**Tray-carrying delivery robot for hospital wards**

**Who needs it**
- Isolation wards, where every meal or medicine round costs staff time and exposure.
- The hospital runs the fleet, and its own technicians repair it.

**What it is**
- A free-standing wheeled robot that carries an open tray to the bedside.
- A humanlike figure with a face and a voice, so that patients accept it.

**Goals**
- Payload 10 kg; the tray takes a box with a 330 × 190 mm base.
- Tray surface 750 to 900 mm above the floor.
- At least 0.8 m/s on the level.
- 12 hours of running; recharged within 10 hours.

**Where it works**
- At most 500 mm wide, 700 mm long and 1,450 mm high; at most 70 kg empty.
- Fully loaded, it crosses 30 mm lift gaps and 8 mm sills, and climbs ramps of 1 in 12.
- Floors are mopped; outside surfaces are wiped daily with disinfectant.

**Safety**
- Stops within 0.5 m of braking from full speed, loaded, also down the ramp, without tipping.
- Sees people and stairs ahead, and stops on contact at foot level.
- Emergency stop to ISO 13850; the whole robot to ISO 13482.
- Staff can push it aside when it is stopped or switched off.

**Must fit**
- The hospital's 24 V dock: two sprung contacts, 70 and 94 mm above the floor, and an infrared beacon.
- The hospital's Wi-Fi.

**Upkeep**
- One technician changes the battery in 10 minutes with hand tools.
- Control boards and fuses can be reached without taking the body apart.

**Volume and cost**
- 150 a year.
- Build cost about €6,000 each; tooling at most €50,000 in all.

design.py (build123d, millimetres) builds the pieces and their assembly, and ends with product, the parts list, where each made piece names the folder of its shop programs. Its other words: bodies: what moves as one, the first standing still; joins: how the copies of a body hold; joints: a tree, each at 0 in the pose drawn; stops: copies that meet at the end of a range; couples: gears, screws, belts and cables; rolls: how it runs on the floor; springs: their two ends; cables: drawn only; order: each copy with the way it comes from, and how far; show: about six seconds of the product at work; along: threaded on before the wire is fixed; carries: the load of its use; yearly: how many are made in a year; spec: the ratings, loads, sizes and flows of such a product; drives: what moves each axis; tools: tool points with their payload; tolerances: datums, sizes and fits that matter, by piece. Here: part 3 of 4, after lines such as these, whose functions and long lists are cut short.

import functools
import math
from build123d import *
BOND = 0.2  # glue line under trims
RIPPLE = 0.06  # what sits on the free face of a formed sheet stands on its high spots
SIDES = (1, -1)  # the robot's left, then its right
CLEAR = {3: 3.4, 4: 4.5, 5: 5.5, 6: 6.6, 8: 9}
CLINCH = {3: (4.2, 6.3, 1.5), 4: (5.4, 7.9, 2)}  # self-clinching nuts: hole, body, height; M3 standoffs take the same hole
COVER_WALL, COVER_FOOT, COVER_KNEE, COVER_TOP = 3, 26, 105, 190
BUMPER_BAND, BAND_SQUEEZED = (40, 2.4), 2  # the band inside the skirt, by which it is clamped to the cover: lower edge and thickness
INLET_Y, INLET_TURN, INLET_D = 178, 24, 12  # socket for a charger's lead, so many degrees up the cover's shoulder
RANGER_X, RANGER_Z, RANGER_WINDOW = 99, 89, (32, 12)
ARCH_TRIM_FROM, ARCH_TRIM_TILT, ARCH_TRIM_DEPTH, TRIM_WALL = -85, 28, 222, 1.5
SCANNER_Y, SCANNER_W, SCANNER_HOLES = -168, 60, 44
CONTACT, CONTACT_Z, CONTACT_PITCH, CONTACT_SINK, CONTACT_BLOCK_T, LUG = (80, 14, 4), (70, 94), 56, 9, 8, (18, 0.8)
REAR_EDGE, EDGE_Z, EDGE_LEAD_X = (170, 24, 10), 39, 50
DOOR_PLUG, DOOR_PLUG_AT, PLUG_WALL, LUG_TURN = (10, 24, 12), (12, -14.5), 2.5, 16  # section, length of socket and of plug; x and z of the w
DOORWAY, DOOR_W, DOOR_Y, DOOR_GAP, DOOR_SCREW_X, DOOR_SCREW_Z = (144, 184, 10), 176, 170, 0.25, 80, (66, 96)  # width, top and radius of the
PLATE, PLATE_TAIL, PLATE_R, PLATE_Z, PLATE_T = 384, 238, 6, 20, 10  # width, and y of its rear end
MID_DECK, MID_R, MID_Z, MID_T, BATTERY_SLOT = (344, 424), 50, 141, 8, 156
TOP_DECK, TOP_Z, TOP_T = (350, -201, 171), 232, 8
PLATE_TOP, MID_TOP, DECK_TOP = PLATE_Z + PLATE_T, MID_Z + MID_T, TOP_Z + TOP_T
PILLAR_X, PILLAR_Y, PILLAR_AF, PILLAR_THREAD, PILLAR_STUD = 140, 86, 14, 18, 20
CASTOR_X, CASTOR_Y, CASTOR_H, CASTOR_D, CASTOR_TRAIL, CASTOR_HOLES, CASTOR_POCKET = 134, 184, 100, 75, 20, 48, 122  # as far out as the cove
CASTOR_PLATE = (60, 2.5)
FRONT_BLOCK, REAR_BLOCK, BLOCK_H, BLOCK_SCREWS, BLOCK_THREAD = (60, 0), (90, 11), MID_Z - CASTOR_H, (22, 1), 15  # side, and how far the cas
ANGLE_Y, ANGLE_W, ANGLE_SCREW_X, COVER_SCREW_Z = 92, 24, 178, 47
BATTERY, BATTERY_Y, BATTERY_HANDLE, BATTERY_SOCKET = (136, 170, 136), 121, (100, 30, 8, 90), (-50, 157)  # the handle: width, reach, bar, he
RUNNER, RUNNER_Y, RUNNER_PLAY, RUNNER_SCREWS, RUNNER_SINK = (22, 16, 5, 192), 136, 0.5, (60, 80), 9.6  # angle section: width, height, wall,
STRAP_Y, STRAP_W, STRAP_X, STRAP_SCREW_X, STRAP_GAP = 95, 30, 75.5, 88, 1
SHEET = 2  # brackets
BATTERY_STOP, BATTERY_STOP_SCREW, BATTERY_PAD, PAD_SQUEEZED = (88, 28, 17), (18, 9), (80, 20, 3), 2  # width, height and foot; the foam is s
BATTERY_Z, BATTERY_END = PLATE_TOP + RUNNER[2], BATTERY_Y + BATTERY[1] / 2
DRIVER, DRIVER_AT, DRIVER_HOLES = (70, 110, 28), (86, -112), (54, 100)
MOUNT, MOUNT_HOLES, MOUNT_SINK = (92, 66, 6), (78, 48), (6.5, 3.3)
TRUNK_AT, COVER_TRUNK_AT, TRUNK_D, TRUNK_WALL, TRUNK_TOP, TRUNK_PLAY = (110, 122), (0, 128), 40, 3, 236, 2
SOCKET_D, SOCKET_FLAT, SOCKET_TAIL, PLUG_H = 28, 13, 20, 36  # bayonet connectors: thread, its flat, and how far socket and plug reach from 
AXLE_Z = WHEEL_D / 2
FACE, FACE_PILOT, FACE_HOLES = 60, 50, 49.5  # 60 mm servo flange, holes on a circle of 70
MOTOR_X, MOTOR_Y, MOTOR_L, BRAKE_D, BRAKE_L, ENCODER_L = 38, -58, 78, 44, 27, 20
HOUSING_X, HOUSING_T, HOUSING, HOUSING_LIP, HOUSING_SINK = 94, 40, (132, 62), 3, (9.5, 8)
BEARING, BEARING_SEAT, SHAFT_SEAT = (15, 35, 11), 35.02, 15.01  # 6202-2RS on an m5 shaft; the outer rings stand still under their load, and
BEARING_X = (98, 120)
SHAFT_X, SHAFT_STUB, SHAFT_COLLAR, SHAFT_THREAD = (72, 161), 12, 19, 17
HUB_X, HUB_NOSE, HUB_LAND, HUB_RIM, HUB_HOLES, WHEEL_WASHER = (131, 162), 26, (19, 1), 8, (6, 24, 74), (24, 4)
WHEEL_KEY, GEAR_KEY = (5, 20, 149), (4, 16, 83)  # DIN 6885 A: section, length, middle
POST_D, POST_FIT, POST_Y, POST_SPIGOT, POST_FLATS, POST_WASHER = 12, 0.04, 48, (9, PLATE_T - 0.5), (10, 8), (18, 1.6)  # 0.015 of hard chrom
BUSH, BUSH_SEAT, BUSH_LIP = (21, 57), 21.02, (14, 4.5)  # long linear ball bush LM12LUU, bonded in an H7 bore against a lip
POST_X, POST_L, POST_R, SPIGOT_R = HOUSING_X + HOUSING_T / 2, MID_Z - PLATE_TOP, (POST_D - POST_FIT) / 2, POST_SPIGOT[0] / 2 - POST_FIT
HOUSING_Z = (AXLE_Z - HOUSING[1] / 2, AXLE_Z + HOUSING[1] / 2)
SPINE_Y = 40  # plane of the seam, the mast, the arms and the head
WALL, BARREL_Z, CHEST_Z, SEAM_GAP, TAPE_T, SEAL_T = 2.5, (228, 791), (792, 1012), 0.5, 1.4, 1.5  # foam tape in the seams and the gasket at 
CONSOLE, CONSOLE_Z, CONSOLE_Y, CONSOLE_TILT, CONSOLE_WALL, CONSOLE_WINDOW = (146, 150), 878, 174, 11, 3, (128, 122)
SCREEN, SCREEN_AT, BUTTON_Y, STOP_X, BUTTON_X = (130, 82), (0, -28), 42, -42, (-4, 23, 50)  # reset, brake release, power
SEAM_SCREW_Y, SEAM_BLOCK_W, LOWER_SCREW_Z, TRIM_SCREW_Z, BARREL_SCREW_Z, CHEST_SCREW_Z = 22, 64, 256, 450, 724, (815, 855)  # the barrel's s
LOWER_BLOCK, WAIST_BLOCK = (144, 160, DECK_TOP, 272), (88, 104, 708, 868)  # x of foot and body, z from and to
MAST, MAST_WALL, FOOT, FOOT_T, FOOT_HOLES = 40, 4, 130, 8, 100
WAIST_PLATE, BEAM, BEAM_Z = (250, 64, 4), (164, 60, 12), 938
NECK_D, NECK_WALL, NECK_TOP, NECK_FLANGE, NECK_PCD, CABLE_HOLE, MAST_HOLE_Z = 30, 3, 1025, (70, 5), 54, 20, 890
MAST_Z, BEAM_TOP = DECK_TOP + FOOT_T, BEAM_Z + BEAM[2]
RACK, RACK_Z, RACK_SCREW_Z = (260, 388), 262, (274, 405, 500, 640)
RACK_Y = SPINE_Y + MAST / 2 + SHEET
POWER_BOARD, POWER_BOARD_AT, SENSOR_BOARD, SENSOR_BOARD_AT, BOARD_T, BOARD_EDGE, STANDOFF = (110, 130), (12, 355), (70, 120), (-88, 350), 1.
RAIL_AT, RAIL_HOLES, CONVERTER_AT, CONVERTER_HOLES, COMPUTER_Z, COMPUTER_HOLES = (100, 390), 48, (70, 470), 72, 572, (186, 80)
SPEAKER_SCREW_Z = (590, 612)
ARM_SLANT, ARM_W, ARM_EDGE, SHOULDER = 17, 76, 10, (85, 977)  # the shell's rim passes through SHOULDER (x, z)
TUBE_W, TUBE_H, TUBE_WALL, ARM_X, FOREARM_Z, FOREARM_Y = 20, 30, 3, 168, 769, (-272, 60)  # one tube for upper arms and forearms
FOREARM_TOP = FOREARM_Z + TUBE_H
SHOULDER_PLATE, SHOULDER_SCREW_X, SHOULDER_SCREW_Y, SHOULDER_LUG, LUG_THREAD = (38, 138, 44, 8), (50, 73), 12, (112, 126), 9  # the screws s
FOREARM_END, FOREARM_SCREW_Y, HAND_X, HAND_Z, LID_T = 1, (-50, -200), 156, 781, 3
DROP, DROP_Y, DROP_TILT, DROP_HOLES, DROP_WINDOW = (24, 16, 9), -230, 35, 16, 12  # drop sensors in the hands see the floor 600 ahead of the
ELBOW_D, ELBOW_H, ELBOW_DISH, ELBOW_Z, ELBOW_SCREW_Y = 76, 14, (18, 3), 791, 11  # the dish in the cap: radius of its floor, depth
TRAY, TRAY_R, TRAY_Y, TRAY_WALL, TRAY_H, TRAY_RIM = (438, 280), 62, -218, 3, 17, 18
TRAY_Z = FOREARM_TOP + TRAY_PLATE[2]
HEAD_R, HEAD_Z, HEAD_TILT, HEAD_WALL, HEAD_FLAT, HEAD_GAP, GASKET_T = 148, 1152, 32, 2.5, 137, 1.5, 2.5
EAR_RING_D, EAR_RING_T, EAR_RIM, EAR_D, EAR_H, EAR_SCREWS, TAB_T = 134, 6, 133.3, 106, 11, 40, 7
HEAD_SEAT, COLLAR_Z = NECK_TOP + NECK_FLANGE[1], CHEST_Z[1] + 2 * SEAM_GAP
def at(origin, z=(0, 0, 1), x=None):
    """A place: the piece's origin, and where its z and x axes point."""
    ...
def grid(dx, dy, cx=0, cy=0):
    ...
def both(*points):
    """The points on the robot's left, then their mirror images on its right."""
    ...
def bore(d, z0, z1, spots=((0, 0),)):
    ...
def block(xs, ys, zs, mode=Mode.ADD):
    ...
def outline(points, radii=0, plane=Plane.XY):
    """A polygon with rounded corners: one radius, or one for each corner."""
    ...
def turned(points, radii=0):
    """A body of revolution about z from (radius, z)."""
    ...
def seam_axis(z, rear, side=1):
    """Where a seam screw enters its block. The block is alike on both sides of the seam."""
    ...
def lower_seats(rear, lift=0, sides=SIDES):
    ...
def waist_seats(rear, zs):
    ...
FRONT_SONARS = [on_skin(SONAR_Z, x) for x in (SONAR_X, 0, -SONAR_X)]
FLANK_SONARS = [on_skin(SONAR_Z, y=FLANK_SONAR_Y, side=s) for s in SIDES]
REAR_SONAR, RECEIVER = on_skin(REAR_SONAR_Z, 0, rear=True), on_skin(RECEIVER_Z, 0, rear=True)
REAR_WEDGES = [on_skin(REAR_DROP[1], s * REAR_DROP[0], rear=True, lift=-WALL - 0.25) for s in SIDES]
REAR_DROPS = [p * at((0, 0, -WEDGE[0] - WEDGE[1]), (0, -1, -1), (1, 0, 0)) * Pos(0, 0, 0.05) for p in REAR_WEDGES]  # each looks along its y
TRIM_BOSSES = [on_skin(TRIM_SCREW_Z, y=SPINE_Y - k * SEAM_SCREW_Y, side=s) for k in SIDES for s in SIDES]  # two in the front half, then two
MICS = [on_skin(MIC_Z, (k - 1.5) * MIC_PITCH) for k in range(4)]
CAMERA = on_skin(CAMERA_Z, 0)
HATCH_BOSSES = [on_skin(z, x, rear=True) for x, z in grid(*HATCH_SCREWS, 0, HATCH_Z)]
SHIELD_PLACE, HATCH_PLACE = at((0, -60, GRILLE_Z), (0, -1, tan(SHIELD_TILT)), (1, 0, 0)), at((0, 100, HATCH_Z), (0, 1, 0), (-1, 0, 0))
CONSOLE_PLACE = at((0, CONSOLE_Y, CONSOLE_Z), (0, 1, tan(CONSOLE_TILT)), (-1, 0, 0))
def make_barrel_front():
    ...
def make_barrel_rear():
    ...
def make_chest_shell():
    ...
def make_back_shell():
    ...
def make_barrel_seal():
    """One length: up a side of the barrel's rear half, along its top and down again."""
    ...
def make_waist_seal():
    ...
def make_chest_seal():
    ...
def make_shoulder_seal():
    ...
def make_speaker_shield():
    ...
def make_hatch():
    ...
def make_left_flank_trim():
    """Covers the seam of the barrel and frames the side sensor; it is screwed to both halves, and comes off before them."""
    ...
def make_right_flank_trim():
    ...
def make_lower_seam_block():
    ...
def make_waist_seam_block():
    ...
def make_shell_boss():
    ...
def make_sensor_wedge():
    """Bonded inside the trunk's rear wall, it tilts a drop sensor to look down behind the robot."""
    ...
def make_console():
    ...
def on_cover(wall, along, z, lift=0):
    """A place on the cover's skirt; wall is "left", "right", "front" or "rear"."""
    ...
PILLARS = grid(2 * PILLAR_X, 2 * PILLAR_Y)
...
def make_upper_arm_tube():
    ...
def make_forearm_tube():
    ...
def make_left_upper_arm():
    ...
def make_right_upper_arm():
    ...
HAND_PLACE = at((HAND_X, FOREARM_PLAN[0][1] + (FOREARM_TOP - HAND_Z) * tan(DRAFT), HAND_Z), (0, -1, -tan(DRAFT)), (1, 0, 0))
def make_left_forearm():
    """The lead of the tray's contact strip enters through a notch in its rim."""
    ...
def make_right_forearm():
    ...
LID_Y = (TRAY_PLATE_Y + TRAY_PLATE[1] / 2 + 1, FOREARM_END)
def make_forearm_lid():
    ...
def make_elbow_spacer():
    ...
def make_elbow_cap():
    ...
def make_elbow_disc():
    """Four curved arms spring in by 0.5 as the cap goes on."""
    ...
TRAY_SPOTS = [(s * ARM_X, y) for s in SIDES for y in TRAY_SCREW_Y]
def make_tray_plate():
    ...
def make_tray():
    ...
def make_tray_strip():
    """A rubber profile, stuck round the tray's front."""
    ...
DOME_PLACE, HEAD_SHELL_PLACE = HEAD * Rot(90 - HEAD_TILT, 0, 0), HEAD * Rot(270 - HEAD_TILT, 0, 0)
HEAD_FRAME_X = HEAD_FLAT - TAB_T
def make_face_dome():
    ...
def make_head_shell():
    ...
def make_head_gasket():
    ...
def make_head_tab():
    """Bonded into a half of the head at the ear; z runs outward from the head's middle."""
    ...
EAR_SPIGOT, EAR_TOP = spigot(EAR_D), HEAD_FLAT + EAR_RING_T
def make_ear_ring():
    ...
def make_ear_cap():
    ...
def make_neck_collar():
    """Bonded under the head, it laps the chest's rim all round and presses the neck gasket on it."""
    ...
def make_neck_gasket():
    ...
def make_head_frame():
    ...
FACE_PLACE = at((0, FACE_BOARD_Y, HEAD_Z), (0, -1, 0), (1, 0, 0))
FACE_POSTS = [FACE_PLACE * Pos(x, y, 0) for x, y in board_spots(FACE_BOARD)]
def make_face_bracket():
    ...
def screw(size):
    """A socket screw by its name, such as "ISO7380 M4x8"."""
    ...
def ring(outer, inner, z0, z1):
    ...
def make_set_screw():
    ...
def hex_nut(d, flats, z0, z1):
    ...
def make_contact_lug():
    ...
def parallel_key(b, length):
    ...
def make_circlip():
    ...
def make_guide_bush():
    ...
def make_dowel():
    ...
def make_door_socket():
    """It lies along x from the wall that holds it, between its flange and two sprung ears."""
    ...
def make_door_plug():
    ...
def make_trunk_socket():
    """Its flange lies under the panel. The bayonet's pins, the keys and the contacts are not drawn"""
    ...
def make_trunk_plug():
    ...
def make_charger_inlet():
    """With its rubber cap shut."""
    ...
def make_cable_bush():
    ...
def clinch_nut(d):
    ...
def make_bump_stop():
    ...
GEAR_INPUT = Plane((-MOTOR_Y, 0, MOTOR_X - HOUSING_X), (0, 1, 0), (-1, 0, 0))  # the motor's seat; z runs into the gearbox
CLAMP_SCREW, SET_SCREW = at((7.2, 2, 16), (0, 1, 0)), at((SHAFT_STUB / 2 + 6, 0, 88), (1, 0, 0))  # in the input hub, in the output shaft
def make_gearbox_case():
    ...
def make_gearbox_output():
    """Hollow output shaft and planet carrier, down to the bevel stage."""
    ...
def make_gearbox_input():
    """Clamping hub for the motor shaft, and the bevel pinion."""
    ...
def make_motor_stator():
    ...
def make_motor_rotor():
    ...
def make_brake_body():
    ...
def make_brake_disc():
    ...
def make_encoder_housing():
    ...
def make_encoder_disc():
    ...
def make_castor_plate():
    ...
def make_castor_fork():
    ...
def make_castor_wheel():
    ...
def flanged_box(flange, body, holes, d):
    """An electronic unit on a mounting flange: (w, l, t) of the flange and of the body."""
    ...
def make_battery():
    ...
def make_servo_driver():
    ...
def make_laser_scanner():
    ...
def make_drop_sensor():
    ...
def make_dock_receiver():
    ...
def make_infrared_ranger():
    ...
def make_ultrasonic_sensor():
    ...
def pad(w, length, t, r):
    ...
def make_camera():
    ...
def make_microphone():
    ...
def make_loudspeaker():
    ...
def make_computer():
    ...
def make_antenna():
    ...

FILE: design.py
def make_converter():
    return flanged_box((CONVERTER_HOLES + 10, 24, 2), (58, 46, 22), both((CONVERTER_HOLES / 2, 0)), CLEAR[4])


def make_rail():
    """Top-hat rail 35 x 7.5, IEC 60715."""
    half = [(13.5, 0), (13.5, 6.5), (17.5, 6.5), (17.5, 7.5), (12.5, 7.5), (12.5, 1)]
    with BuildPart() as rail:
        extrude(outline(half + [(-y, z) for y, z in reversed(half)], 0, Plane.YZ), RAIL_HOLES / 2 + 6, both=True)
        bore(CLEAR[4], 0, 1, both((RAIL_HOLES / 2, 0)))
    return rail.part


def make_breaker():
    half = [(17.6, 7.5), (17.6, 6.4), (17, 6.4), (17.6, 4), (42, 4), (42, 50), (22, 50), (22, 72)]
    with BuildPart() as breaker:
        extrude(outline(half + [(-y, z) for y, z in reversed(half)], 0, Plane.YZ), 17.5, both=True)
        block((-15, 15), (2, 10), (72, 80))  # toggle
    return breaker.part


def make_touch_screen():
    with BuildPart() as screen:
        with BuildSketch():
            RectangleRounded(*SCREEN, 4)
        extrude(amount=3)
        block(*[(-v / 2 + 5, v / 2 - 5) for v in SCREEN], (-14, 0))
    return screen.part


def make_stop_body():
    return turned([(0, -13), (11, -13), (11, 0), (14.75, 0), (14.75, 11), (9.2, 11), (9.2, 5), (0, 5)], [0, 0, 0, 0, 1.2, 0, 0, 0])


def make_stop_head():
    return turned([(0, 10), (9, 10), (9, 20), (20, 20), (20, 39), (0, 39)], [0, 0, 0, 1.5, 9.5, 0])


def make_stop_contacts():
    with BuildPart() as contacts:
        block((-14.75, 14.75), (-14.75, 14.75), (-19, -13))
        block((-19, 19), (-10, 10), (-47, -19))
    return contacts.part


def make_push_button_body():
    return turned([(0, -37), (7, -37), (7, -30), (8.5, -30), (8.5, -16), (9.5, -16), (9.5, 0), (11, 0), (11, 1.2), (10.2, 2), (7.35, 2), (7.35, -3), (0, -3)])


def make_push_button_head():
    return turned([(0, -0.5), (7.25, -0.5), (7.25, 2.3), (0, 2.3)])


# ---------------------------------------------------------------- where each copy stands
UP, DOWN, FRONT, REAR = (0, 0, 1), (0, 0, -1), (0, -1, 0), (0, 1, 0)


def standing(spots, z, way=UP):
    return [at((x, y, z), way, (1, 0, 0)) for x, y in spots]


def lifted(places, z=0, x=0, y=0):
    return [p * Pos(x, y, z) for p in places]


def patterned(places, spots, z):
    return [p * Pos(x, y, z) for p in places for x, y in spots]


def on_rack(spots, lift=0):
    """Places on the equipment plate, as seen from behind."""
    return [at((-x, RACK_Y + lift, z), REAR, (-1, 0, 0)) for x, z in spots]


def either(place):
    """The place on the left, and the place of the mirrored piece on the right."""
    plane = Plane(place)
    flip = lambda v, s=1: (-s * v.X, s * v.Y, s * v.Z)
    return [place, at(flip(plane.origin), flip(plane.z_dir), flip(plane.x_dir, -1))]


ORIGIN = [Location()]
OUTWARD = [at((0, 0, 0), (s, 0, 0), (0, s, 0)) for s in SIDES]
AXLES = [Pos(0, 0, AXLE_Z) * p for p in OUTWARD]
MOTORS = [at((s * MOTOR_X, MOTOR_Y, AXLE_Z), REAR, (-1, 0, 0)) for s in SIDES]
GEARBOXES = [at((s * HOUSING_X, 0, AXLE_Z), (s, 0, 0), FRONT) for s in SIDES]
GEAR_INPUTS = [p * Location(GEAR_INPUT) for p in GEARBOXES]
SWIVELS = [at((x, y, CASTOR_H), UP, FRONT) for x, y in grid(2 * CASTOR_X, 2 * CASTOR_Y)]
BEARINGS = [p * Pos(0, 0, z) for p in AXLES for z in BEARING_X]
EARS = [DOME_PLACE * p for p in OUTWARD]
ARMS = [Pos(0, SPINE_Y, 0) * Rot(0, 0, turn) for turn in (0, 180)]
ELBOWS = [at((s * ELBOW_X, SPINE_Y, ELBOW_Z), (s, 0, 0), (0, s, 0)) for s in SIDES]
ELBOW_SEATS = [q for p in ELBOW_SCREWS for q in either(p)]
SEAM_AXES = [seam_axis(z, rear, s) for s in SIDES for z in (LOWER_SCREW_Z, BARREL_SCREW_Z, *CHEST_SCREW_Z) for rear in (False, True)]
STOP_PLACE, RESET_PLACE, RELEASE_PLACE, POWER_PLACE = (CONSOLE_PLACE * Pos(x, BUTTON_Y, 0) * Rot(0, 0, 90) for x in (STOP_X, *BUTTON_X))
CONTACT_BLOCK = on_cover("rear", 0, sum(CONTACT_Z) / 2, DOOR_GAP)
DOOR_SOCKET = CONTACT_BLOCK * Pos(DOOR_PLUG_AT[0], 0, DOOR_PLUG_AT[1])
CONTACT_BACKS = [p * Pos(0, 0, -WALL - CONTACT_BLOCK_T) * Rot(180, 0, 0) for p in CONTACT_SCREWS]
ANGLES = [Pos(0, k * ANGLE_Y, 0) * Rot(0, 0, turn) for turn in (0, 180) for k in SIDES]
LOOMS = ("Signal", "Power", "Cover")
STANDOFFS = on_rack(RACK_BOARD_SPOTS) + FACE_POSTS
keyed = lambda key, d: [p * at((0, d / 2 - KEYWAY_DEPTH[key[0]], key[2]), REAR, UP) for p in AXLES]

PLACES = {
    "Bottom plate": [Pos(0, 0, PLATE_Z)], "Middle deck": [Pos(0, 0, MID_Z)], "Top deck": [Pos(0, 0, TOP_Z)],
    "Lower pillar": standing(PILLARS, PLATE_TOP), "Upper pillar": standing(PILLARS, MID_TOP), "Guide post": standing(POSTS, PLATE_TOP),
    "Rear castor block": lifted(CASTORS[::2], CASTOR_H, *[-REAR_BLOCK[1]] * 2), "Front castor block": lifted(CASTORS[1::2], CASTOR_H), "Castor plate": SWIVELS, "Castor fork": SWIVELS, "Castor wheel": SWIVELS,
    "Cover angle": ANGLES,
    "Clinch nut": [p * Rot(180, 0, 0) for p in lifted([a * ANGLE_SEAT for a in ANGLES], -SHEET - 0.02) + on_rack(UNIT_SPOTS, -SHEET) + patterned(EARS, grid(EAR_SCREWS, EAR_SCREWS), HEAD_FRAME_X - SHEET)],
    "Small clinch nut": [p * Rot(180, 0, 0) for p in lifted(SPEAKER_SCREWS, -SHEET)],
    "Cable bush": [at((0, SPINE_Y - MAST / 2, MAST_HOLE_Z), FRONT), Pos(0, SPINE_Y, HEAD_SEAT + 2 * SHEET)],
    "Battery runner": [at((s * RUNNER_X, RUNNER_Y, PLATE_TOP), UP, (-s, 0, 0)) for s in SIDES], "Battery": [Pos(0, BATTERY_Y, BATTERY_Z)], "Battery strap": [Pos(0, STRAP_Y, 0)],
    "Battery stop": [Pos(0, y, 0) for y in BATTERY_STOPS], "Battery pad": [at((0, BATTERY_END + PAD_SQUEEZED, PLATE_TOP + BATTERY_STOP[1] - BATTERY_PAD[1] / 2), FRONT, (1, 0, 0))],
    "Servo driver": [at((s * DRIVER_AT[0], DRIVER_AT[1], MID_TOP), UP, (s, 0, 0)) for s in SIDES],
    "Scanner mount": [Pos(0, SCANNER_Y, MID_TOP)], "Laser scanner": [Pos(0, SCANNER_Y, MID_TOP + MOUNT[2])],
    "Trunk sleeve": standing(TRUNKS[:2], MID_TOP), "Cover sleeve": standing(TRUNKS[2:], COVER_TRUNK_Z),
    **{f"{loom} {part}": standing([spot], TRUNK_TOP) for loom, spot in zip(LOOMS, TRUNKS) for part in ("socket", "socket nut", "plug")},
    "Bearing housing": lifted(AXLES, HOUSING_X), "Wheel shaft": AXLES, "Wheel hub": [p * Rot(0, 0, 90) for p in AXLES], "Wheel tread": AXLES,
    "Bearing inner ring": BEARINGS, "Bearing outer ring": BEARINGS, "Shaft circlip": lifted(AXLES, CIRCLIP_GROOVE[2] - 1),
    "Wheel key": keyed(WHEEL_KEY, BEARING[0]), "Gearbox key": keyed(GEAR_KEY, SHAFT_STUB), "Wheel washer": lifted(AXLES, HUB_X[1]),
    "Gearbox case": GEARBOXES, "Gearbox output": AXLES, "Gearbox input": GEAR_INPUTS, "Shaft set screw": [p * SET_SCREW for p in AXLES],
    "Motor stator": MOTORS, "Motor rotor": MOTORS, "Brake body": MOTORS, "Brake disc": MOTORS, "Encoder housing": MOTORS, "Encoder disc": MOTORS,
    "Guide bush": standing(POSTS, HOUSING_Z[1] - BUSH_LIP[1] - BUSH[1]), "Post washer": standing(POSTS, PLATE_Z, DOWN),
    "Suspension spring": standing(POSTS, HOUSING_Z[1]), "Stop washer": standing(POSTS, PLATE_TOP), "Bump stop": standing(both((POST_X, 0)), MID_Z),
    "Base cover": ORIGIN, "Bumper": ORIGIN, "Left arch trim": [ARCH_PLACE], "Right arch trim": either(ARCH_PLACE)[1:],
    "Long bumper bar": lifted(LONG_BARS, BAND_SQUEEZED), "Short bumper bar": lifted(SHORT_BARS, BAND_SQUEEZED),
    "Front strip": ORIGIN, "Left corner strip": ORIGIN, "Right corner strip": ORIGIN, "Charger inlet": [INLET_FACE], "Charger inlet nut": [INLET * Pos(0, 0, -COVER_WALL - 2 * RIPPLE) * Rot(180, 0, 0)],
    "Battery door": ORIGIN, "Rear safety edge": [on_cover("rear", 0, EDGE_Z, DOOR_FACE + RIPPLE)], "Door insert": lifted(DOOR_BOSSES, -COVER_WALL - 0.05),
    "Infrared ranger": [at(on_cover("front", s * RANGER_X, RANGER_Z).position, FRONT, (1, 0, 0)) for s in SIDES],

    "Charging contact": [on_cover("rear", 0, z, DOOR_FACE + RIPPLE) for z in CONTACT_Z], "Contact block": [CONTACT_BLOCK], "Door socket": [DOOR_SOCKET], "Door plug": [DOOR_SOCKET],
    "Contact spring washer": CONTACT_BACKS, "Contact lug": [p * Rot(0, 0, -s * LUG_TURN) for s, p in zip(SIDES, lifted(CONTACT_BACKS[::2], 0.5 + 3.2))],  # each lug lies between two nuts
    "Contact nut": lifted(CONTACT_BACKS, 0.5) + lifted(CONTACT_BACKS[::2], 0.5 + 3.2 + LUG[1]),
    "Mast foot": [Pos(0, SPINE_Y, DECK_TOP)], "Mast": [Pos(0, SPINE_Y, MAST_Z)], "Waist plate": [Pos(0, SPINE_Y, WAIST_BLOCK[2] - WAIST_PLATE[2])],
    "Shoulder beam": [Pos(0, SPINE_Y, BEAM_Z)], "Neck tube": [Pos(0, SPINE_Y, BEAM_TOP)], "Neck flange": [Pos(0, SPINE_Y, NECK_TOP)],
    "Lower seam block": lifted(ARMS, y=-SPINE_Y), "Waist seam block": lifted(ARMS, y=-SPINE_Y), "Seam insert": SEAM_AXES,
    "Equipment plate": on_rack([(0, 0)], -SHEET), "Standoff": lifted(STANDOFFS, -SHEET), "Power board": on_rack([POWER_BOARD_AT], STANDOFF), "Sensor board": on_rack([SENSOR_BOARD_AT], STANDOFF),
    "Rail": on_rack([RAIL_AT]), "Breaker": on_rack([RAIL_AT]), "Converter 12 V": on_rack([CONVERTER_AT]), "Converter 5 V": on_rack(both(CONVERTER_AT)[1:]),
    "Computer": on_rack([(0, COMPUTER_Z)]), "Antenna": [Pos(70, RACK_Y + 24, COMPUTER_Z + 55)],
    "Speaker bracket": ORIGIN, "Loudspeaker": [SPEAKER_PLACE],
    "Barrel front": ORIGIN, "Barrel rear": ORIGIN, "Chest shell": ORIGIN, "Back shell": ORIGIN, "Speaker shield": [SHIELD_PLACE], "Hatch": [HATCH_PLACE],
    "Left flank trim": ORIGIN, "Right flank trim": ORIGIN, "Shell boss": lifted(HATCH_BOSSES, -WALL - 0.25) + lifted(DOOR_BOSSES, -COVER_WALL - 0.05) + lifted(TRIM_BOSSES, -WALL - 0.1),
    "Hatch insert": lifted(HATCH_BOSSES, -WALL - 0.25), "Trim insert": lifted(TRIM_BOSSES, -WALL - 0.1),
    "Barrel seal": ORIGIN, "Waist seal": ORIGIN, "Chest seal": lifted(ARMS, y=-SPINE_Y), "Shoulder seal": lifted(ARMS, y=-SPINE_Y),
    "Ultrasonic sensor": FRONT_SONARS + lifted(FLANK_SONARS, TRIM_WALL) + either(HAND_PLACE) + [REAR_SONAR], "Dock receiver": [RECEIVER], "Drop sensor": DROP_PLACES + REAR_DROPS, "Sensor wedge": REAR_WEDGES, "Camera": [CAMERA], "Microphone": MICS,
    "Console": [CONSOLE_PLACE], "Touch screen": [CONSOLE_PLACE * Pos(*SCREEN_AT, 0)],
    "Stop button body": [STOP_PLACE], "Stop button head": [STOP_PLACE], "Stop button nut": [STOP_PLACE], "Stop button contacts": [STOP_PLACE],
    "Power switch body": [POWER_PLACE], "Power switch button": [POWER_PLACE], "Power switch nut": [POWER_PLACE],
    **{f"Push button {part}": [RESET_PLACE, RELEASE_PLACE] for part in ("body", "head", "nut")},
    "Shoulder plate": lifted(ARMS, BEAM_TOP), "Shoulder dowel": patterned(ARMS, DOWEL_SPOTS, BEAM_Z), "Upper arm tube": [p * Pos(ARM_X, 0, FOREARM_TOP) * Rot(0, -ARM_SLANT, 0) for p in ARMS],
    "Forearm tube": standing(both((ARM_X, 0)), FOREARM_Z + TUBE_H / 2),
    "Left upper arm": [ARM_PLACE], "Right upper arm": either(ARM_PLACE)[1:], "Left forearm": ORIGIN, "Right forearm": ORIGIN,
    "Forearm lid": standing(both((ARM_X, sum(LID_Y) / 2)), FOREARM_TOP), "Elbow disc": ELBOWS, "Elbow cap": ELBOWS,
    "Elbow spacer": [at((s * (ARM_X + TUBE_W / 2), SPINE_Y, FOREARM_Z + TUBE_H / 2), (s, 0, 0), REAR) for s in SIDES],
    "Tray plate": [Pos(0, 0, FOREARM_TOP)], "Tray": [Pos(0, TRAY_Y, TRAY_Z)], "Tray strip": [Pos(0, TRAY_Y, TRAY_Z)], "Tray washer": standing(TRAY_SPOTS, FOREARM_TOP - TUBE_WALL, DOWN),
    "Head frame": [Pos(0, SPINE_Y, 0)], "Face bracket": ORIGIN, "Face board": [FACE_PLACE * Pos(0, 0, STANDOFF)],
    "Face dome": [DOME_PLACE], "Head shell": [HEAD_SHELL_PLACE], "Neck collar": [Pos(0, SPINE_Y, COLLAR_Z)], "Neck gasket": [Pos(0, SPINE_Y, COLLAR_Z - SEAL_T)],
    "Head tab": [half * p for half in (HEAD_SHELL_PLACE, DOME_PLACE) for p in OUTWARD],
    "Head gasket": [DOME_PLACE * Pos(0, 0, -HEAD_GAP / 2) * Rot(0, 0, turn) for turn in (0, 180)], "Ear ring": EARS, "Ear cap": lifted(EARS, EAR_TOP),
}
# Screws into metal are set with medium thread lock; those that pass through plastic have a dry nylon patch instead.
SCREWS = {
    "Pillar foot screw": ("ISO7380 M6x20", standing(PILLARS, PLATE_Z, DOWN)),
    "Post foot screw": ("ISO7380 M6x16", standing(POSTS, PLATE_Z - POST_WASHER[1], DOWN)),
    "Post head screw": ("ISO7380 M6x20", standing(POSTS, MID_TOP)),
    "Deck screw": ("ISO7380 M6x20", standing(PILLARS, DECK_TOP)),
    "Castor block screw": ("ISO7380 M6x20", standing(BLOCK_SPOTS, MID_TOP)),
    "Castor screw": ("ISO7380 M6x16", [p * Rot(180, 0, 0) for p in patterned(SWIVELS, grid(CASTOR_HOLES, CASTOR_HOLES), -CASTOR_PLATE[1])]),
    "Angle screw": ("ISO7380 M4x8", standing(ANGLE_SPOTS, PLATE_TOP + SHEET)),
    "Cover screw": ("ISO7380 M4x8", COVER_SCREWS),
    "Bumper screw": ("ISO7380 M4x8", [p * Rot(180, 0, 0) for p in lifted(BUMPER_SCREWS, -COVER_WALL)]),
    "Door screw": ("ISO7380 M4x12", lifted(DOOR_BOSSES, DOOR_FACE + RIPPLE)),
    "Contact screw": ("ISO10642 M4x25", lifted(CONTACT_SCREWS, CONTACT[2] + RIPPLE)),
    "Drop sensor screw": ("ISO7380 M3x12", lifted(DROP_SCREWS, DROP[2])),
    "Battery stop screw": ("ISO7380 M4x8", standing(BATTERY_STOP_SPOTS, PLATE_TOP + SHEET)),
    "Runner screw": ("ISO10642 M4x12", standing(RUNNER_SPOTS, BATTERY_Z - 0.3)),
    "Strap screw": ("ISO7380 M4x8", standing(STRAP_SPOTS, PLATE_TOP + SHEET)),
    "Driver screw": ("ISO7380 M4x10", standing(DRIVER_SPOTS, MID_TOP + 3)),
    "Sleeve screw": ("ISO7380 M4x10", standing(TRUNK_SPOTS, MID_TOP + TRUNK_WALL)),
    "Scanner screw": ("ISO4762 M3x8", standing(grid(SCANNER_HOLES, SCANNER_HOLES, 0, SCANNER_Y), MID_TOP + MOUNT_SINK[1], DOWN)),
    "Mount screw": ("ISO7380 M4x12", standing(MOUNT_SPOTS, MID_TOP + MOUNT[2])),
    "Gearbox screw": ("ISO4762 M5x40", patterned(AXLES, grid(FACE_HOLES, FACE_HOLES), HOUSING_X + HOUSING_T - HOUSING_SINK[1])),
    "Motor screw": ("ISO4762 M4x16", [p * Rot(180, 0, 0) for p in patterned(MOTORS, grid(FACE_HOLES, FACE_HOLES), -8)]),
    "Clamp screw": ("ISO4762 M3x10", [p * CLAMP_SCREW for p in GEAR_INPUTS]),
    "Wheel screw": ("ISO7380 M6x16", lifted(AXLES, HUB_X[1] + WHEEL_WASHER[1])),
    "Mast screw": ("ISO7380 M8x16", standing(FOOT_SPOTS, TOP_Z, DOWN)),
    "Block screw": ("ISO7380 M4x10", standing(LOWER_BLOCK_SPOTS, LOWER_BLOCK[2] + 6) + standing(WAIST_BLOCK_SPOTS, WAIST_BLOCK[2] + 6)),
    "Rack screw": ("ISO7380 M4x6", on_rack([(0, z) for z in RACK_SCREW_Z])),
    "Unit screw": ("ISO7380 M4x8", on_rack(RAIL_SPOTS, 1) + on_rack(CONVERTER_SPOTS + COMPUTER_SPOTS, 2)),
    "Board screw": ("ISO7380 M3x6", lifted(STANDOFFS, STANDOFF + BOARD_T)),
    "Baffle screw": ("ISO7380 M4x6", [at((0, SPINE_Y - MAST / 2 - SHEET, z), FRONT) for z in SPEAKER_SCREW_Z]),
    "Speaker screw": ("ISO7380 M3x6", lifted(SPEAKER_SCREWS, 1)),
    "Barrel screw": ("ISO7380 M4x10", waist_seats(False, [BARREL_SCREW_Z]) + waist_seats(True, [BARREL_SCREW_Z])),
    "Trim screw": ("ISO7380 M4x10", lower_seats(False, TRIM_WALL + BOND) + lower_seats(True, TRIM_WALL + BOND) + lifted(TRIM_BOSSES, TRIM_WALL + BOND + 0.02)),
    "Chest screw": ("ISO7380 M4x10", waist_seats(False, CHEST_SCREW_Z) + lifted(waist_seats(True, CHEST_SCREW_Z), RIPPLE)),
    "Hatch screw": ("ISO7380 M4x12", lifted(HATCH_BOSSES, WALL + BOND + 0.02)),
    "Shoulder screw": ("ISO4762 M6x20", patterned(ARMS, SHOULDER_SPOTS, BEAM_TOP + SHOULDER_PLATE[3])),
    "Arm screw": ("ISO7380 M4x10", lifted(either(ARM_SCREW), RIPPLE)),
    "Elbow screw": ("ISO7380 M3x20", lifted(ELBOW_SEATS, 4)),
    "Forearm screw": ("ISO7380 M3x6", standing([(s * ARM_X, y) for s in SIDES for y in FOREARM_SCREW_Y], FOREARM_Z - WALL, DOWN)),
    "Tray screw": ("ISO7380 M4x8", standing(TRAY_SPOTS, FOREARM_TOP - TUBE_WALL - 0.8, DOWN)),
    "Neck screw": ("ISO7380 M5x10", standing([(x, y + SPINE_Y) for x, y in NECK_SPOTS], HEAD_SEAT + 2 * SHEET)),
    "Ear screw": ("ISO7380 M4x16", patterned(EARS, grid(EAR_SCREWS, EAR_SCREWS), HEAD_FLAT + WALL)),
}
PLACES.update({name: places for name, (_, places) in SCREWS.items()})


def placed(name, piece):
    return [place * piece for place in PLACES[name]]


def screws(name):
    return placed(name, screw(SCREWS[name][0]))


if __name__ == "__main__":
    insert, button_nut = ring(5, 4, -8, 0), hex_nut(19, 22, -CONSOLE_WALL - 3, -CONSOLE_WALL)
    socket, socket_nut, plug = make_trunk_socket(), hex_nut(SOCKET_D, 32, 0, 4), make_trunk_plug()
    assembly = Compound(children=[
        *placed("Bottom plate", make_bottom_plate()),  # Bottom plate
        *placed("Middle deck", make_middle_deck()),  # Middle deck
        *placed("Top deck", make_top_deck()),  # Top deck
        *placed("Lower pillar", make_lower_pillar()),  # Lower pillar
        *placed("Upper pillar", make_upper_pillar()),  # Upper pillar
        *placed("Guide post", make_guide_post()),  # Guide post
        *placed("Rear castor block", make_rear_castor_block()),  # Rear castor block
        *placed("Front castor block", make_front_castor_block()),  # Front castor block
        *placed("Castor plate", make_castor_plate()),  # Castor plate
        *placed("Castor fork", make_castor_fork()),  # Castor fork
        *placed("Castor wheel", make_castor_wheel()),  # Castor wheel
        *placed("Cover angle", make_cover_angle()),  # Cover angle
        *placed("Clinch nut", clinch_nut(4)),  # Clinch nut
        *placed("Small clinch nut", clinch_nut(3)),  # Small clinch nut
        *placed("Cable bush", make_cable_bush()),  # Cable bush
        *placed("Battery runner", make_battery_runner()),  # Battery runner
        *placed("Battery pad", make_battery_pad()),  # Battery pad
        *placed("Battery", make_battery()),  # Battery
        *placed("Battery strap", make_battery_strap()),  # Battery strap
        *placed("Battery stop", make_battery_stop()),  # Battery stop
        *placed("Drop sensor", make_drop_sensor()),  # Drop sensor
        *placed("Servo driver", make_servo_driver()),  # Servo driver
        *placed("Scanner mount", make_scanner_mount()),  # Scanner mount
        *placed("Laser scanner", make_laser_scanner()),  # Laser scanner
        *placed("Trunk sleeve", make_trunk_sleeve()),  # Trunk sleeve
        *placed("Cover sleeve", make_cover_sleeve()),  # Cover sleeve
        *placed("Signal socket", socket),  # Signal socket
        *placed("Signal socket nut", socket_nut),  # Signal socket nut
        *placed("Signal plug", plug),  # Signal plug
        *placed("Power socket", socket),  # Power socket
        *placed("Power socket nut", socket_nut),  # Power socket nut
        *placed("Power plug", plug),  # Power plug
        *placed("Cover socket", socket),  # Cover socket
        *placed("Cover socket nut", socket_nut),  # Cover socket nut
        *placed("Cover plug", plug),  # Cover plug
        *placed("Bearing housing", make_bearing_housing()),  # Bearing housing
        *placed("Wheel shaft", make_wheel_shaft()),  # Wheel shaft
        *placed("Wheel hub", make_wheel_hub()),  # Wheel hub
        *placed("Wheel tread", make_wheel_tread()),  # Wheel tread
        *placed("Bearing inner ring", ring(21.4, BEARING[0], 0, BEARING[2])),  # Bearing inner ring
        *placed("Bearing outer ring", ring(BEARING[1], 21.9, 0, BEARING[2])),  # Bearing outer ring
        *placed("Shaft circlip", make_circlip()),  # Shaft circlip
        *placed("Wheel key", parallel_key(*WHEEL_KEY[:2])),  # Wheel key
        *placed("Gearbox key", parallel_key(*GEAR_KEY[:2])),  # Gearbox key
        *placed("Wheel washer", make_wheel_washer()),  # Wheel washer
        *placed("Gearbox case", make_gearbox_case()),  # Gearbox case
        *placed("Gearbox output", make_gearbox_output()),  # Gearbox output
        *placed("Gearbox input", make_gearbox_input()),  # Gearbox input
        *placed("Motor stator", make_motor_stator()),  # Motor stator
        *placed("Motor rotor", make_motor_rotor()),  # Motor rotor
        *placed("Brake body", make_brake_body()),  # Brake body
        *placed("Brake disc", make_brake_disc()),  # Brake disc
        *placed("Encoder housing", make_encoder_housing()),  # Encoder housing
        *placed("Encoder disc", make_encoder_disc()),  # Encoder disc
        *placed("Guide bush", make_guide_bush()),  # Guide bush
        *placed("Post washer", ring(POST_WASHER[0], 6.4, 0, POST_WASHER[1])),  # Post washer
        *placed("Suspension spring", make_suspension_spring()),  # Suspension spring
        *placed("Stop washer", make_stop_washer()),  # Stop washer
        *placed("Bump stop", make_bump_stop()),  # Bump stop
        *placed("Base cover", make_base_cover()),  # Base cover
        *placed("Bumper", make_bumper()),  # Bumper
        *placed("Long bumper bar", make_long_bumper_bar()),  # Long bumper bar
        *placed("Short bumper bar", make_short_bumper_bar()),  # Short bumper bar
        *placed("Left arch trim", make_left_arch_trim()),  # Left arch trim
        *placed("Right arch trim", make_right_arch_trim()),  # Right arch trim
        *placed("Front strip", make_front_strip()),  # Front strip
        *placed("Left corner strip", make_left_corner_strip()),  # Left corner strip
        *placed("Right corner strip", make_right_corner_strip()),  # Right corner strip
        *placed("Charger inlet", make_charger_inlet()),  # Charger inlet
        *placed("Charger inlet nut", hex_nut(INLET_D, 14, 0, 4.3)),  # Charger inlet nut
        *placed("Battery door", make_battery_door()),  # Battery door
        *placed("Rear safety edge", pad(*REAR_EDGE, 3)),  # Rear safety edge
        *placed("Door insert", insert),  # Door insert
        *placed("Contact spring washer", ring(9, 4.3, 0, 0.5)),  # Contact spring washer
        *placed("Infrared ranger", make_infrared_ranger()),  # Infrared ranger
        *placed("Charging contact", make_charging_contact()),  # Charging contact
        *placed("Contact block", make_contact_block()),  # Contact block
        *placed("Door socket", make_door_socket()),  # Door socket
        *placed("Door plug", make_door_plug()),  # Door plug
        *placed("Contact lug", make_contact_lug()),  # Contact lug
        *placed("Contact nut", hex_nut(4, 7, 0, 3.2)),  # Contact nut
        *placed("Mast foot", make_mast_foot()),  # Mast foot
        *placed("Mast", make_mast()),  # Mast
        *placed("Waist plate", make_waist_plate()),  # Waist plate
        *placed("Shoulder beam", make_shoulder_beam()),  # Shoulder beam
        *placed("Neck tube", make_neck_tube()),  # Neck tube
        *placed("Neck flange", make_neck_flange()),  # Neck flange
        *placed("Lower seam block", make_lower_seam_block()),  # Lower seam block
        *placed("Waist seam block", make_waist_seam_block()),  # Waist seam block
        *placed("Seam insert", insert),  # Seam insert
        *placed("Equipment plate", make_equipment_plate()),  # Equipment plate
        *placed("Standoff", ring(CLINCH[3][0], 3, 0, SHEET + STANDOFF)),  # Standoff
        *placed("Power board", make_power_board()),  # Power board
        *placed("Sensor board", make_sensor_board()),  # Sensor board
        *placed("Rail", make_rail()),  # Rail
        *placed("Breaker", make_breaker()),  # Breaker
        *placed("Converter 12 V", make_converter()),  # Converter 12 V
        *placed("Converter 5 V", make_converter()),  # Converter 5 V
        *placed("Computer", make_computer()),  # Computer
        *placed("Antenna", make_antenna()),  # Antenna
        *placed("Speaker bracket", make_speaker_bracket()),  # Speaker bracket
        *placed("Loudspeaker", make_loudspeaker()),  # Loudspeaker
        *placed("Barrel front", make_barrel_front()),  # Barrel front
        *placed("Barrel rear", make_barrel_rear()),  # Barrel rear
        *placed("Chest shell", make_chest_shell()),  # Chest shell
        *placed("Back shell", make_back_shell()),  # Back shell
        *placed("Speaker shield", make_speaker_shield()),  # Speaker shield
        *placed("Hatch", make_hatch()),  # Hatch
        *placed("Left flank trim", make_left_flank_trim()),  # Left flank trim
        *placed("Right flank trim", make_right_flank_trim()),  # Right flank trim
        *placed("Shell boss", make_shell_boss()),  # Shell boss
        *placed("Sensor wedge", make_sensor_wedge()),  # Sensor wedge
        *placed("Hatch insert", insert),  # Hatch insert
        *placed("Trim insert", insert),  # Trim insert
        *placed("Barrel seal", make_barrel_seal()),  # Barrel seal
        *placed("Waist seal", make_waist_seal()),  # Waist seal
        *placed("Chest seal", make_chest_seal()),  # Chest seal
        *placed("Shoulder seal", make_shoulder_seal()),  # Shoulder seal
        *placed("Dock receiver", make_dock_receiver()),  # Dock receiver
        *placed("Ultrasonic sensor", make_ultrasonic_sensor()),  # Ultrasonic sensor
        *placed("Camera", make_camera()),  # Camera
        *placed("Microphone", make_microphone()),  # Microphone
        *placed("Console", make_console()),  # Console
        *placed("Touch screen", make_touch_screen()),  # Touch screen
        *placed("Stop button body", make_stop_body()),  # Stop button body
        *placed("Stop button head", make_stop_head()),  # Stop button head
        *placed("Stop button nut", ring(29, 22, -CONSOLE_WALL - 6, -CONSOLE_WALL)),  # Stop button nut
        *placed("Stop button contacts", make_stop_contacts()),  # Stop button contacts
        *placed("Power switch body", make_push_button_body()),  # Power switch body
        *placed("Power switch button", make_push_button_head()),  # Power switch button
        *placed("Power switch nut", button_nut),  # Power switch nut
        *placed("Push button body", make_push_button_body()),  # Push button body
        *placed("Push button head", make_push_button_head()),  # Push button head
        *placed("Push button nut", button_nut),  # Push button nut
        *placed("Shoulder plate", make_shoulder_plate()),  # Shoulder plate
        *placed("Shoulder dowel", make_dowel()),  # Shoulder dowel
        *placed("Upper arm tube", make_upper_arm_tube()),  # Upper arm tube
        *placed("Forearm tube", make_forearm_tube()),  # Forearm tube
        *placed("Left upper arm", make_left_upper_arm()),  # Left upper arm
        *placed("Right upper arm", make_right_upper_arm()),  # Right upper arm
        *placed("Left forearm", make_left_forearm()),  # Left forearm
        *placed("Right forearm", make_right_forearm()),  # Right forearm
        *placed("Forearm lid", make_forearm_lid()),  # Forearm lid
        *placed("Elbow disc", make_elbow_disc()),  # Elbow disc
        *placed("Elbow cap", make_elbow_cap()),  # Elbow cap
        *placed("Elbow spacer", make_elbow_spacer()),  # Elbow spacer
        *placed("Tray plate", make_tray_plate()),  # Tray plate
        *placed("Tray", make_tray()),  # Tray
        *placed("Tray strip", make_tray_strip()),  # Tray strip
        *placed("Tray washer", ring(9, 4.3, 0, 0.8)),  # Tray washer
        *placed("Head frame", make_head_frame()),  # Head frame
        *placed("Face bracket", make_face_bracket()),  # Face bracket
        *placed("Face board", make_face_board()),  # Face board
        *placed("Face dome", make_face_dome()),  # Face dome
        *placed("Head shell", make_head_shell()),  # Head shell
        *placed("Neck collar", make_neck_collar()),  # Neck collar
        *placed("Neck gasket", make_neck_gasket()),  # Neck gasket
        *placed("Head tab", make_head_tab()),  # Head tab
        *placed("Head gasket", make_head_gasket()),  # Head gasket
        *placed("Ear ring", make_ear_ring()),  # Ear ring
        *placed("Ear cap", make_ear_cap()),  # Ear cap
        *screws("Pillar foot screw"),  # Pillar foot screw
        *screws("Post foot screw"),  # Post foot screw
        *screws("Post head screw"),  # Post head screw
        *screws("Deck screw"),  # Deck screw
        *screws("Castor block screw"),  # Castor block screw
        *screws("Castor screw"),  # Castor screw
        *screws("Angle screw"),  # Angle screw
        *screws("Cover screw"),  # Cover screw
        *screws("Bumper screw"),  # Bumper screw
        *screws("Contact screw"),  # Contact screw
        *screws("Drop sensor screw"),  # Drop sensor screw
        *screws("Door screw"),  # Door screw
        *screws("Battery stop screw"),  # Battery stop screw
        *screws("Runner screw"),  # Runner screw
        *screws("Strap screw"),  # Strap screw
        *screws("Driver screw"),  # Driver screw
        *screws("Sleeve screw"),  # Sleeve screw
        *screws("Scanner screw"),  # Scanner screw
        *screws("Mount screw"),  # Mount screw
        *screws("Gearbox screw"),  # Gearbox screw
        *screws("Motor screw"),  # Motor screw
        *screws("Clamp screw"),  # Clamp screw
        *placed("Shaft set screw", make_set_screw()),  # Shaft set screw
        *screws("Wheel screw"),  # Wheel screw
        *screws("Mast screw"),  # Mast screw
        *screws("Block screw"),  # Block screw
        *screws("Rack screw"),  # Rack screw
        *screws("Unit screw"),  # Unit screw
        *screws("Board screw"),  # Board screw
        *screws("Baffle screw"),  # Baffle screw
        *screws("Speaker screw"),  # Speaker screw
        *screws("Barrel screw"),  # Barrel screw
        *screws("Trim screw"),  # Trim screw
        *screws("Chest screw"),  # Chest screw
        *screws("Hatch screw"),  # Hatch screw
        *screws("Shoulder screw"),  # Shoulder screw
        *screws("Arm screw"),  # Arm screw
        *screws("Elbow screw"),  # Elbow screw
        *screws("Forearm screw"),  # Forearm screw
        *screws("Tray screw"),  # Tray screw
        *screws("Neck screw"),  # Neck screw
        *screws("Ear screw"),  # Ear screw
    ])

# ---------------------------------------------------------------- the product
WHITE, YELLOW, BLACK, POWDER = "#e6e6df paint", "#e6c619 paint", "#111111 plastic", "#2b2d30 paint"
STEEL, ALUMINIUM = "mild steel S235", "aluminium 6061-T6"
MADE = {
    ("ABS", WHITE): ["Base cover", "Battery door", "Barrel front", "Barrel rear", "Chest shell", "Back shell", "Hatch", "Left upper arm", "Right upper arm", "Left forearm", "Right forearm",
                     "Forearm lid", "Tray", "Head shell", "Console"],
    ("ABS", "#e6e6df plastic"): ["Ear ring"],
    ("ABS", YELLOW): ["Speaker shield", "Left flank trim", "Right flank trim", "Left arch trim", "Right arch trim"],
    ("ABS", "#e6c619 plastic"): ["Ear cap", "Elbow cap"],
    ("ABS", BLACK): ["Lower seam block", "Waist seam block", "Shell boss", "Sensor wedge", "Contact block", "Elbow spacer", "Elbow disc", "Head tab", "Neck collar", "Trunk sleeve", "Cover sleeve"],
    ("acetal (POM)", BLACK): ["Battery runner"],
    ("acrylic", "#08080a plastic"): ["Face dome"],
    ("rubber EPDM", "black rubber"): ["Bumper", "Stop washer"],
    ("foam", "black foam"): ["Head gasket", "Battery pad", "Neck gasket"],
    ("TPU", "#3a3a3a plastic"): ["Wheel tread"],
    (STEEL, POWDER): ["Bottom plate", "Battery strap", "Battery stop", "Speaker bracket", "Mast foot", "Mast", "Waist plate", "Shoulder beam", "Neck tube",
                      "Neck flange", "Shoulder plate", "Upper arm tube", "Forearm tube", "Head frame", "Face bracket"],
    (STEEL, "zinc steel"): ["Cover angle", "Equipment plate", "Wheel washer", "Rear castor block", "Long bumper bar", "Short bumper bar"],
    ("free-cutting steel 11SMnPb30", "zinc steel"): ["Lower pillar", "Upper pillar"],
    ("hardened shaft steel", "chrome"): ["Guide post"],
    ("steel C45", "blackened steel"): ["Wheel shaft"],
    ("spring steel", "blackened steel"): ["Suspension spring"],
    (ALUMINIUM, "aluminium"): ["Middle deck", "Top deck", "Tray plate", "Scanner mount", "Bearing housing", "Wheel hub", "Front castor block"],
    ("copper", "nickel"): ["Charging contact"],
    ("FR4", "green"): ["Power board", "Sensor board", "Face board"],
}
PITCH = {3: 0.5, 4: 0.7, 5: 0.8, 6: 1, 8: 1.25, 12: 1, 19: 1, 22: 1.5, 28: 1.5}


def thread(d, start, end, male=False):
    return {"male": male, "d": d, "pitch": PITCH[d], "from": list(start), "to": list(end)}


def bought(name, grams, finish=BLACK, material="ABS", **more):
    return {"bought": name, "grams": grams, "finish": finish, "material": material, **more}


# With 10 kg on the tray it weighs 72 kg: 325 N on the drive wheels, 224 N on the front castors and 157 N on the rear ones, which lift at 58 N m, or 160 N at the floor.
# The drivers stop it on a ramp of 1.5 m/s2 (108 N, 0.3 m from full speed), also on an inhibit. The brakes give 133 N: they hold it on 7 degrees with a factor of 1.5,
#   and stop it in 0.24 m on the level and 0.43 m down 1 in 12.
# From rest the front castors take 118 N out of a lift's 35 mm gap, 160 N up a sill of 7 mm and 208 N up one of 10 mm; the treads grip with about 225 N.
MOTOR = "brushless servo motor 60 mm, 24 V 100 W, 3000 rpm, 0.32 N m, with Hall sensors, 0.2 N m spring-applied brake and 1000-line encoder"
GEARBOX = "right-angle planetary gearbox 60 mm, 25:1, 20 N m, hollow output 12 mm, lip seals"
CASTOR = f"short-offset swivel castor, top plate 60 x 60, 75 x 25 rubber, 100 high, offset {CASTOR_TRAIL} at most, 60 kg"
STOP = "emergency stop switch for a 22 mm hole, 40 mm mushroom, turn to release, 2 NC, 24 V 3 A"
SWITCH = "latching push switch for a 19 mm hole, 24 V 5 A"
BUTTON = "momentary push button for a 19 mm hole, 1 NO, 24 V 3 A"

EDGE = "self-adhesive hollow rubber safety edge {}, normally open, with 8.2 kOhm end resistor, 24 V 10 mA"
FOAM_TAPE = "self-adhesive closed-cell foam tape 2.5 x 1.4, {} long"
DOOR_CONNECTOR = "latched plug and snap-in panel socket, 4 poles, 4.2 mm pitch, 9 A"
TRUNK_CONNECTORS = [f"bayonet plug and panel socket M{SOCKET_D}, {poles}" for poles in ("key A, 12 poles of 5 A, screened", "key B, 16 poles: 2 of 30 A and 14 of 10 A", "key C, 16 poles of 10 A")]
INLET_SOCKET = "DC barrel socket with rubber cap and break contact, panel 5.5 x 2.5, M12, 30 V 5 A"
FLANGE_SPOTS = grid(FACE_HOLES, FACE_HOLES)
BOUGHT = {
    "Motor stator": bought(MOTOR, 850, "black paint", ALUMINIUM), "Motor rotor": bought(MOTOR, 290, "bright steel", "steel C45"),
    "Brake body": bought(MOTOR, 260, "zinc steel", STEEL), "Brake disc": bought(MOTOR, 16, "black", ALUMINIUM),
    "Encoder housing": bought(MOTOR, 35), "Encoder disc": bought(MOTOR, 5, "aluminium", ALUMINIUM),
    "Gearbox case": bought(GEARBOX, 1250, "aluminium", ALUMINIUM, threads=[thread(5, (*p, 0), (*p, -12)) for p in FLANGE_SPOTS]
                           + [thread(4, GEAR_INPUT.from_local_coords((*p, 0)), GEAR_INPUT.from_local_coords((*p, 12))) for p in FLANGE_SPOTS]),
    "Gearbox output": bought(GEARBOX, 290, "bright steel", "steel C45", threads=[thread(4, *(p.position for p in (SET_SCREW * Pos(0, 0, 0.5), SET_SCREW * Pos(0, 0, -6))))]),
    "Gearbox input": bought(GEARBOX, 90, "bright steel", "steel C45", threads=[thread(3, *((CLAMP_SCREW * Pos(0, 0, z)).position for z in (-2.5, -11.5)))]),
    "Bearing inner ring": {"bought": "BEARING 6202"}, "Bearing outer ring": {"bought": "BEARING 6202"},
    "Shaft circlip": bought("shaft circlip DIN 471 15 x 1, groove 14.3 x 1.1", 0.7, "blackened spring steel", "spring steel"),
    "Wheel key": bought("parallel key DIN6885 A 5 x 5 x 20, steel C45", 3.7, "bright steel", "steel C45"),
    "Gearbox key": bought("parallel key DIN6885 A 4 x 4 x 16, steel C45", 1.9, "bright steel", "steel C45"),
    "Cable bush": bought("nylon snap bush (grommet) for a 20 mm hole, bore 15, 4 mm panel", 1.5, material="PA6"),
    "Guide bush": bought("linear ball bush 12 x 21 x 57, long, 657 N", 80, "ground steel", "bearing steel"),
    "Post washer": bought("large or penny washer ISO7093 M6, 18 x 1.6, zinc steel", 2.8, "zinc steel", STEEL), "Shoulder dowel": {"bought": "ISO2338 6x20"},
    "Bump stop": bought("conical rubber buffer 25 x 25, stud M6 x 8", 18, "black rubber", "rubber", threads=[thread(6, (0, 0, 0), (0, 0, 8), True)]),
    "Castor plate": bought(CASTOR, 105, "zinc steel", "zinc steel"), "Castor fork": bought(CASTOR, 135, "zinc steel", "zinc steel"), "Castor wheel": bought(CASTOR, 75, "grey", "rubber"),
    "Battery": bought("lithium iron phosphate battery pack 24 V 30 Ah, with protection board, thermistor and pull handle, 30 A", 7200, "#24508f plastic"),
    "Servo driver": bought("brushless servo driver 24 V, 10 A, 20 A peak, CAN, with logic supply input, forward and reverse inhibit inputs, stop ramp and brake chopper", 280, "black paint", ALUMINIUM),
    "Laser scanner": bought("laser scanner 12 V 3 W, 10 m, 190 degrees, USB", 190, threads=[thread(3, (*p, 0), (*p, 8)) for p in grid(SCANNER_HOLES, SCANNER_HOLES)]),
    "Drop sensor": bought("time-of-flight drop sensor 5 V 40 mA, 5 to 400 cm, 100 Hz, RS485", 6), "Infrared ranger": bought("infrared ranger 5 V 30 mA, 10 to 80 cm", 8),
    "Ultrasonic sensor": bought("ultrasonic sensor 5 V 20 mA, two 16 mm transducers, RS485", 16, "#4a4a48 plastic"),
    "Dock receiver": bought("infrared receiver for the dock's beacon, 5 V 10 mA, RS485", 6),
    "Front strip": bought(EDGE.format("12 x 8 x 855"), 63, "black rubber", "rubber"), "Rear safety edge": bought(EDGE.format("24 x 10 x 170"), 32, "black rubber", "rubber"),
    "Tray strip": bought(EDGE.format("12 x 8 x 450"), 33, "black rubber", "rubber"),
    **{f"{hand} corner strip": bought(EDGE.format("12 x 8 x 335"), 25, "black rubber", "rubber") for hand in ("Left", "Right")},
    **{f"{name} seal": bought(FOAM_TAPE.format(length), round(length / 1500, 2), "black foam", "foam") for name, length in (("Barrel", 1560), ("Waist", 410), ("Chest", 155), ("Shoulder", 60))},
    "Door socket": bought(DOOR_CONNECTOR, 2.5, "white plastic", "PA6"), "Door plug": bought(DOOR_CONNECTOR, 2, "white plastic", "PA6"),
    **{name: piece for loom, kind in zip(LOOMS, TRUNK_CONNECTORS)
       for name, piece in ((f"{loom} socket", bought(kind, 28, material="PA6", threads=[thread(SOCKET_D, (0, 0, -TRUNK_WALL), (0, 0, 6), True)])), (f"{loom} plug", bought(kind, 34, material="PA6")),
                           (f"{loom} socket nut", bought(kind, 2, material="PA6", threads=[thread(SOCKET_D, (0, 0, 0), (0, 0, 4))])))},
    "Charger inlet": bought(INLET_SOCKET, 4, material="pa6", threads=[thread(INLET_D, (0, 0, -14), (0, 0, 0), True)]),
    "Charger inlet nut": bought(INLET_SOCKET, 2, "nickel", "nickel brass", threads=[thread(INLET_D, (0, 0, 0), (0, 0, 4.3))]),
    "Camera": bought("USB camera module 5 V 1 W, 10 mm lens", 9), "Microphone": bought("electret microphone 6 mm with screened lead, 2 V 0.5 mA", 0.25, "black", "aluminium"),
    "Loudspeaker": bought("speech loudspeaker 66 mm square, 8 ohm 5 W", 138, "black", "zinc steel"),
    "Computer": bought("fanless industrial computer 12 V 15 W, with Wi-Fi, CAN, inertial sensor and audio amplifier", 1200, "dark grey paint", ALUMINIUM),
    "Antenna": bought("fanless industrial computer 12 V 15 W, with Wi-Fi, CAN, inertial sensor and audio amplifier", 12),
    "Converter 12 V": bought("DC converter 24 V to 12 V 5 A", 120, "aluminium", ALUMINIUM), "Converter 5 V": bought("DC converter 24 V to 5 V 5 A", 120, "aluminium", ALUMINIUM),
    "Rail": bought("top-hat rail 35 x 7.5 x 60, IEC 60715", 20, "zinc steel", STEEL), "Breaker": bought("DC circuit breaker, two poles, 25 A, for top-hat rail", 230, "light grey plastic", "PA6"),
    "Touch screen": bought("touch screen 5 inch, 5 V 2 W, HDMI and USB", 190),
    "Stop button body": bought(STOP, 14, material="pa6", threads=[thread(22, (0, 0, -13), (0, 0, -0.5), True)]), "Stop button head": bought(STOP, 14, "red plastic", "pa6"),
    "Stop button nut": bought(STOP, 4, "grey plastic", "pa6", threads=[thread(22, (0, 0, -CONSOLE_WALL - 6), (0, 0, -CONSOLE_WALL))]), "Stop button contacts": bought(STOP, 28, "grey plastic", "pa6"),
    **{name: piece for kind, (body, head, nut) in ((SWITCH, ("Power switch body", "Power switch button", "Power switch nut")), (BUTTON, ("Push button body", "Push button head", "Push button nut")))
       for name, piece in ((body, bought(kind, 21.6, "stainless steel", "stainless steel 304", threads=[thread(19, (0, 0, 0), (0, 0, -16), True)])),
                           (head, bought(kind, 3.6, "stainless steel", "stainless steel 304")),
                           (nut, bought(kind, 4.2, "nickel", "nickel brass", threads=[thread(19, (0, 0, -CONSOLE_WALL), (0, 0, -CONSOLE_WALL - 3))])))},
    "Standoff": {"bought": "STANDOFF M3x10"}, "Small clinch nut": {"bought": "CLINCH M3"},
    **{name: {"bought": "INSERT M4x8"} for name in ("Seam insert", "Hatch insert", "Door insert", "Trim insert")}, "Contact spring washer": {"bought": "DIN137 M4"}, "Tray washer": {"bought": "ISO7089 M4"},
    "Clinch nut": {"bought": "CLINCH M4"}, "Contact nut": {"bought": "ISO4032 M4"}, "Shaft set screw": {"bought": "ISO4026 M4x6"}, "Contact lug": bought("crimp ring lug for M4, 1.5 mm2", 0.8, "tin", "copper"),
    **{name: {"bought": size} for name, (size, _) in SCREWS.items()},
}
PIECES = {**{name: {"folder": name.lower().replace(" ", "_"), "material": material, "finish": finish} for (material, finish), names in MADE.items() for name in names}, **BOUGHT}
PIECES["Lower pillar"]["threads"] = [thread(6, (0, 0, MID_Z - PLATE_TOP), (0, 0, MID_Z - PLATE_TOP - PILLAR_THREAD))]
PIECES["Upper pillar"]["threads"] = [thread(6, (0, 0, -2.5), (0, 0, -PILLAR_STUD), True)]


def copies(name, *numbers):
    return [f"{name}-{n}" for n in numbers or range(1, len(PLACES[name]) + 1)]


def way_of(name, n):
    return [round(v, 5) for v in Plane(PLACES[name][n - 1]).z_dir]


def put(names, way=None, travel=60):
    names = copies(names) if isinstance(names, str) else names
    return [{"put": names, "from": list(way), "travel": travel} if way else {"put": names}]


def along(name, *numbers, travel=30, back=False):
    """Puts copies in along their own z, those with a like axis together."""
    ways = {}
    for n in numbers or range(1, len(PLACES[name]) + 1):
        ways.setdefault(tuple(-v + 0.0 if back else v + 0.0 for v in way_of(name, n)), []).append(n)
    return [step for way, alike in ways.items() for step in put(copies(name, *alike), way, travel)]


def group(name, steps, way=None, travel=100):
    return [{"group": name, "steps": steps}, *put([f"@{name}"], way, travel)]


def unit(n, *names):
    return [f"{name}-{n}" for name in names]


def run(n, count):
    """The numbers of the nth set of copies."""
    return range((n - 1) * count + 1, n * count + 1)


MOTOR_PARTS = ("Motor stator", "Motor rotor", "Brake body", "Brake disc", "Encoder housing", "Encoder disc")
RINGS = ("Bearing inner ring", "Bearing outer ring")
HANDS = ("left", "right")


def drive_steps(n):
    out, inward = (SIDES[n - 1], 0, 0), (-SIDES[n - 1], 0, 0)
    shaft = (put(unit(n, "Wheel shaft")) + put(unit(2 * n - 1, *RINGS), inward, 45) + put(unit(2 * n, *RINGS), out, 50) + put(unit(n, "Shaft circlip"), inward, 35)
             + put(unit(n, "Gearbox key"), UP, 15))
    wheel = put(unit(n, "Wheel hub")) + [{"put": unit(n, "Wheel tread"), "in_place": "poured"}]
    return (put(unit(n, "Bearing housing")) + along("Guide bush", *run(n, 2), travel=70, back=True) + group(f"{HANDS[n - 1]} shaft", shaft, inward, 80)
            + put(unit(n, "Gearbox case", "Gearbox output", "Gearbox input"), inward) + along("Gearbox screw", *run(n, 4), travel=50)
            + put(unit(n, *MOTOR_PARTS), FRONT) + along("Motor screw", *run(n, 4), travel=130) + along("Clamp screw", n, travel=40) + along("Shaft set screw", n) + put(unit(n, "Wheel key"), UP, 15)
            + group(f"{HANDS[n - 1]} wheel", wheel, out) + along("Wheel washer", n) + along("Wheel screw", n, travel=40))


def arm_steps(n):
    hand = HANDS[n - 1]
    forearm = put([f"{hand.title()} forearm-1"]) + [{"put": copies("Ultrasonic sensor", 5 + n), "path": [[-12 * v for v in way_of("Ultrasonic sensor", 5 + n)], [0, 0, 50]]}]
    return put(unit(n, "Elbow spacer"), (SIDES[n - 1], 0, 0)) + put([f"{hand.title()} upper arm-1"], (SIDES[n - 1], 0, 0), 110) + group(f"{hand} forearm", forearm, DOWN, 50)


def boss(n, insert, way=None):
    """A boss with its insert, put on from inside its shell."""
    return group(f"boss {n}", put(unit(n, "Shell boss")) + along(insert, (n - 1) % 4 + 1), way or [-v for v in way_of("Shell boss", n)], 30)


def sleeve_steps(n, sleeve):
    """A sleeve with its socket, which comes wired to its loom."""
    return put([sleeve]) + put(f"{LOOMS[n - 1]} socket", DOWN, 110) + put(f"{LOOMS[n - 1]} socket nut", UP, 25)


def bars(name):
    """Up between the bumper's band and its skirt."""
    return [step for n, place in enumerate(PLACES[name], 1) for step in put(copies(name, n), [round(-v, 5) + 0.0 for v in Plane(place).y_dir], 40)]


FACE_WAY, RACK_NUTS, EAR_NUTS = way_of("Face dome", 1), range(5, 15), range(15, 23)
# Service: the door unplugs and gives the charging contacts and the battery, which is drawn out by its handle once the rear stop is off.
# The hatch gives the boards, fuses and breaker, the ear caps the head; castors unscrew from below.
# With the flank trims and four screws out, both barrel halves come off under the arms, and give the computer, the deck screws and the three plugs on the top deck.
# For a drive, those are unplugged and the tower lifts off its pillars with arms and head; the cover comes off with its bumper and its own loom, and then the middle deck.
ORDER = [
    *put("Bottom plate"), *[step for n in range(1, 5) for step in group(f"angle {n}", put(unit(n, "Cover angle")) + along("Clinch nut", n), UP)],
    *along("Angle screw"),
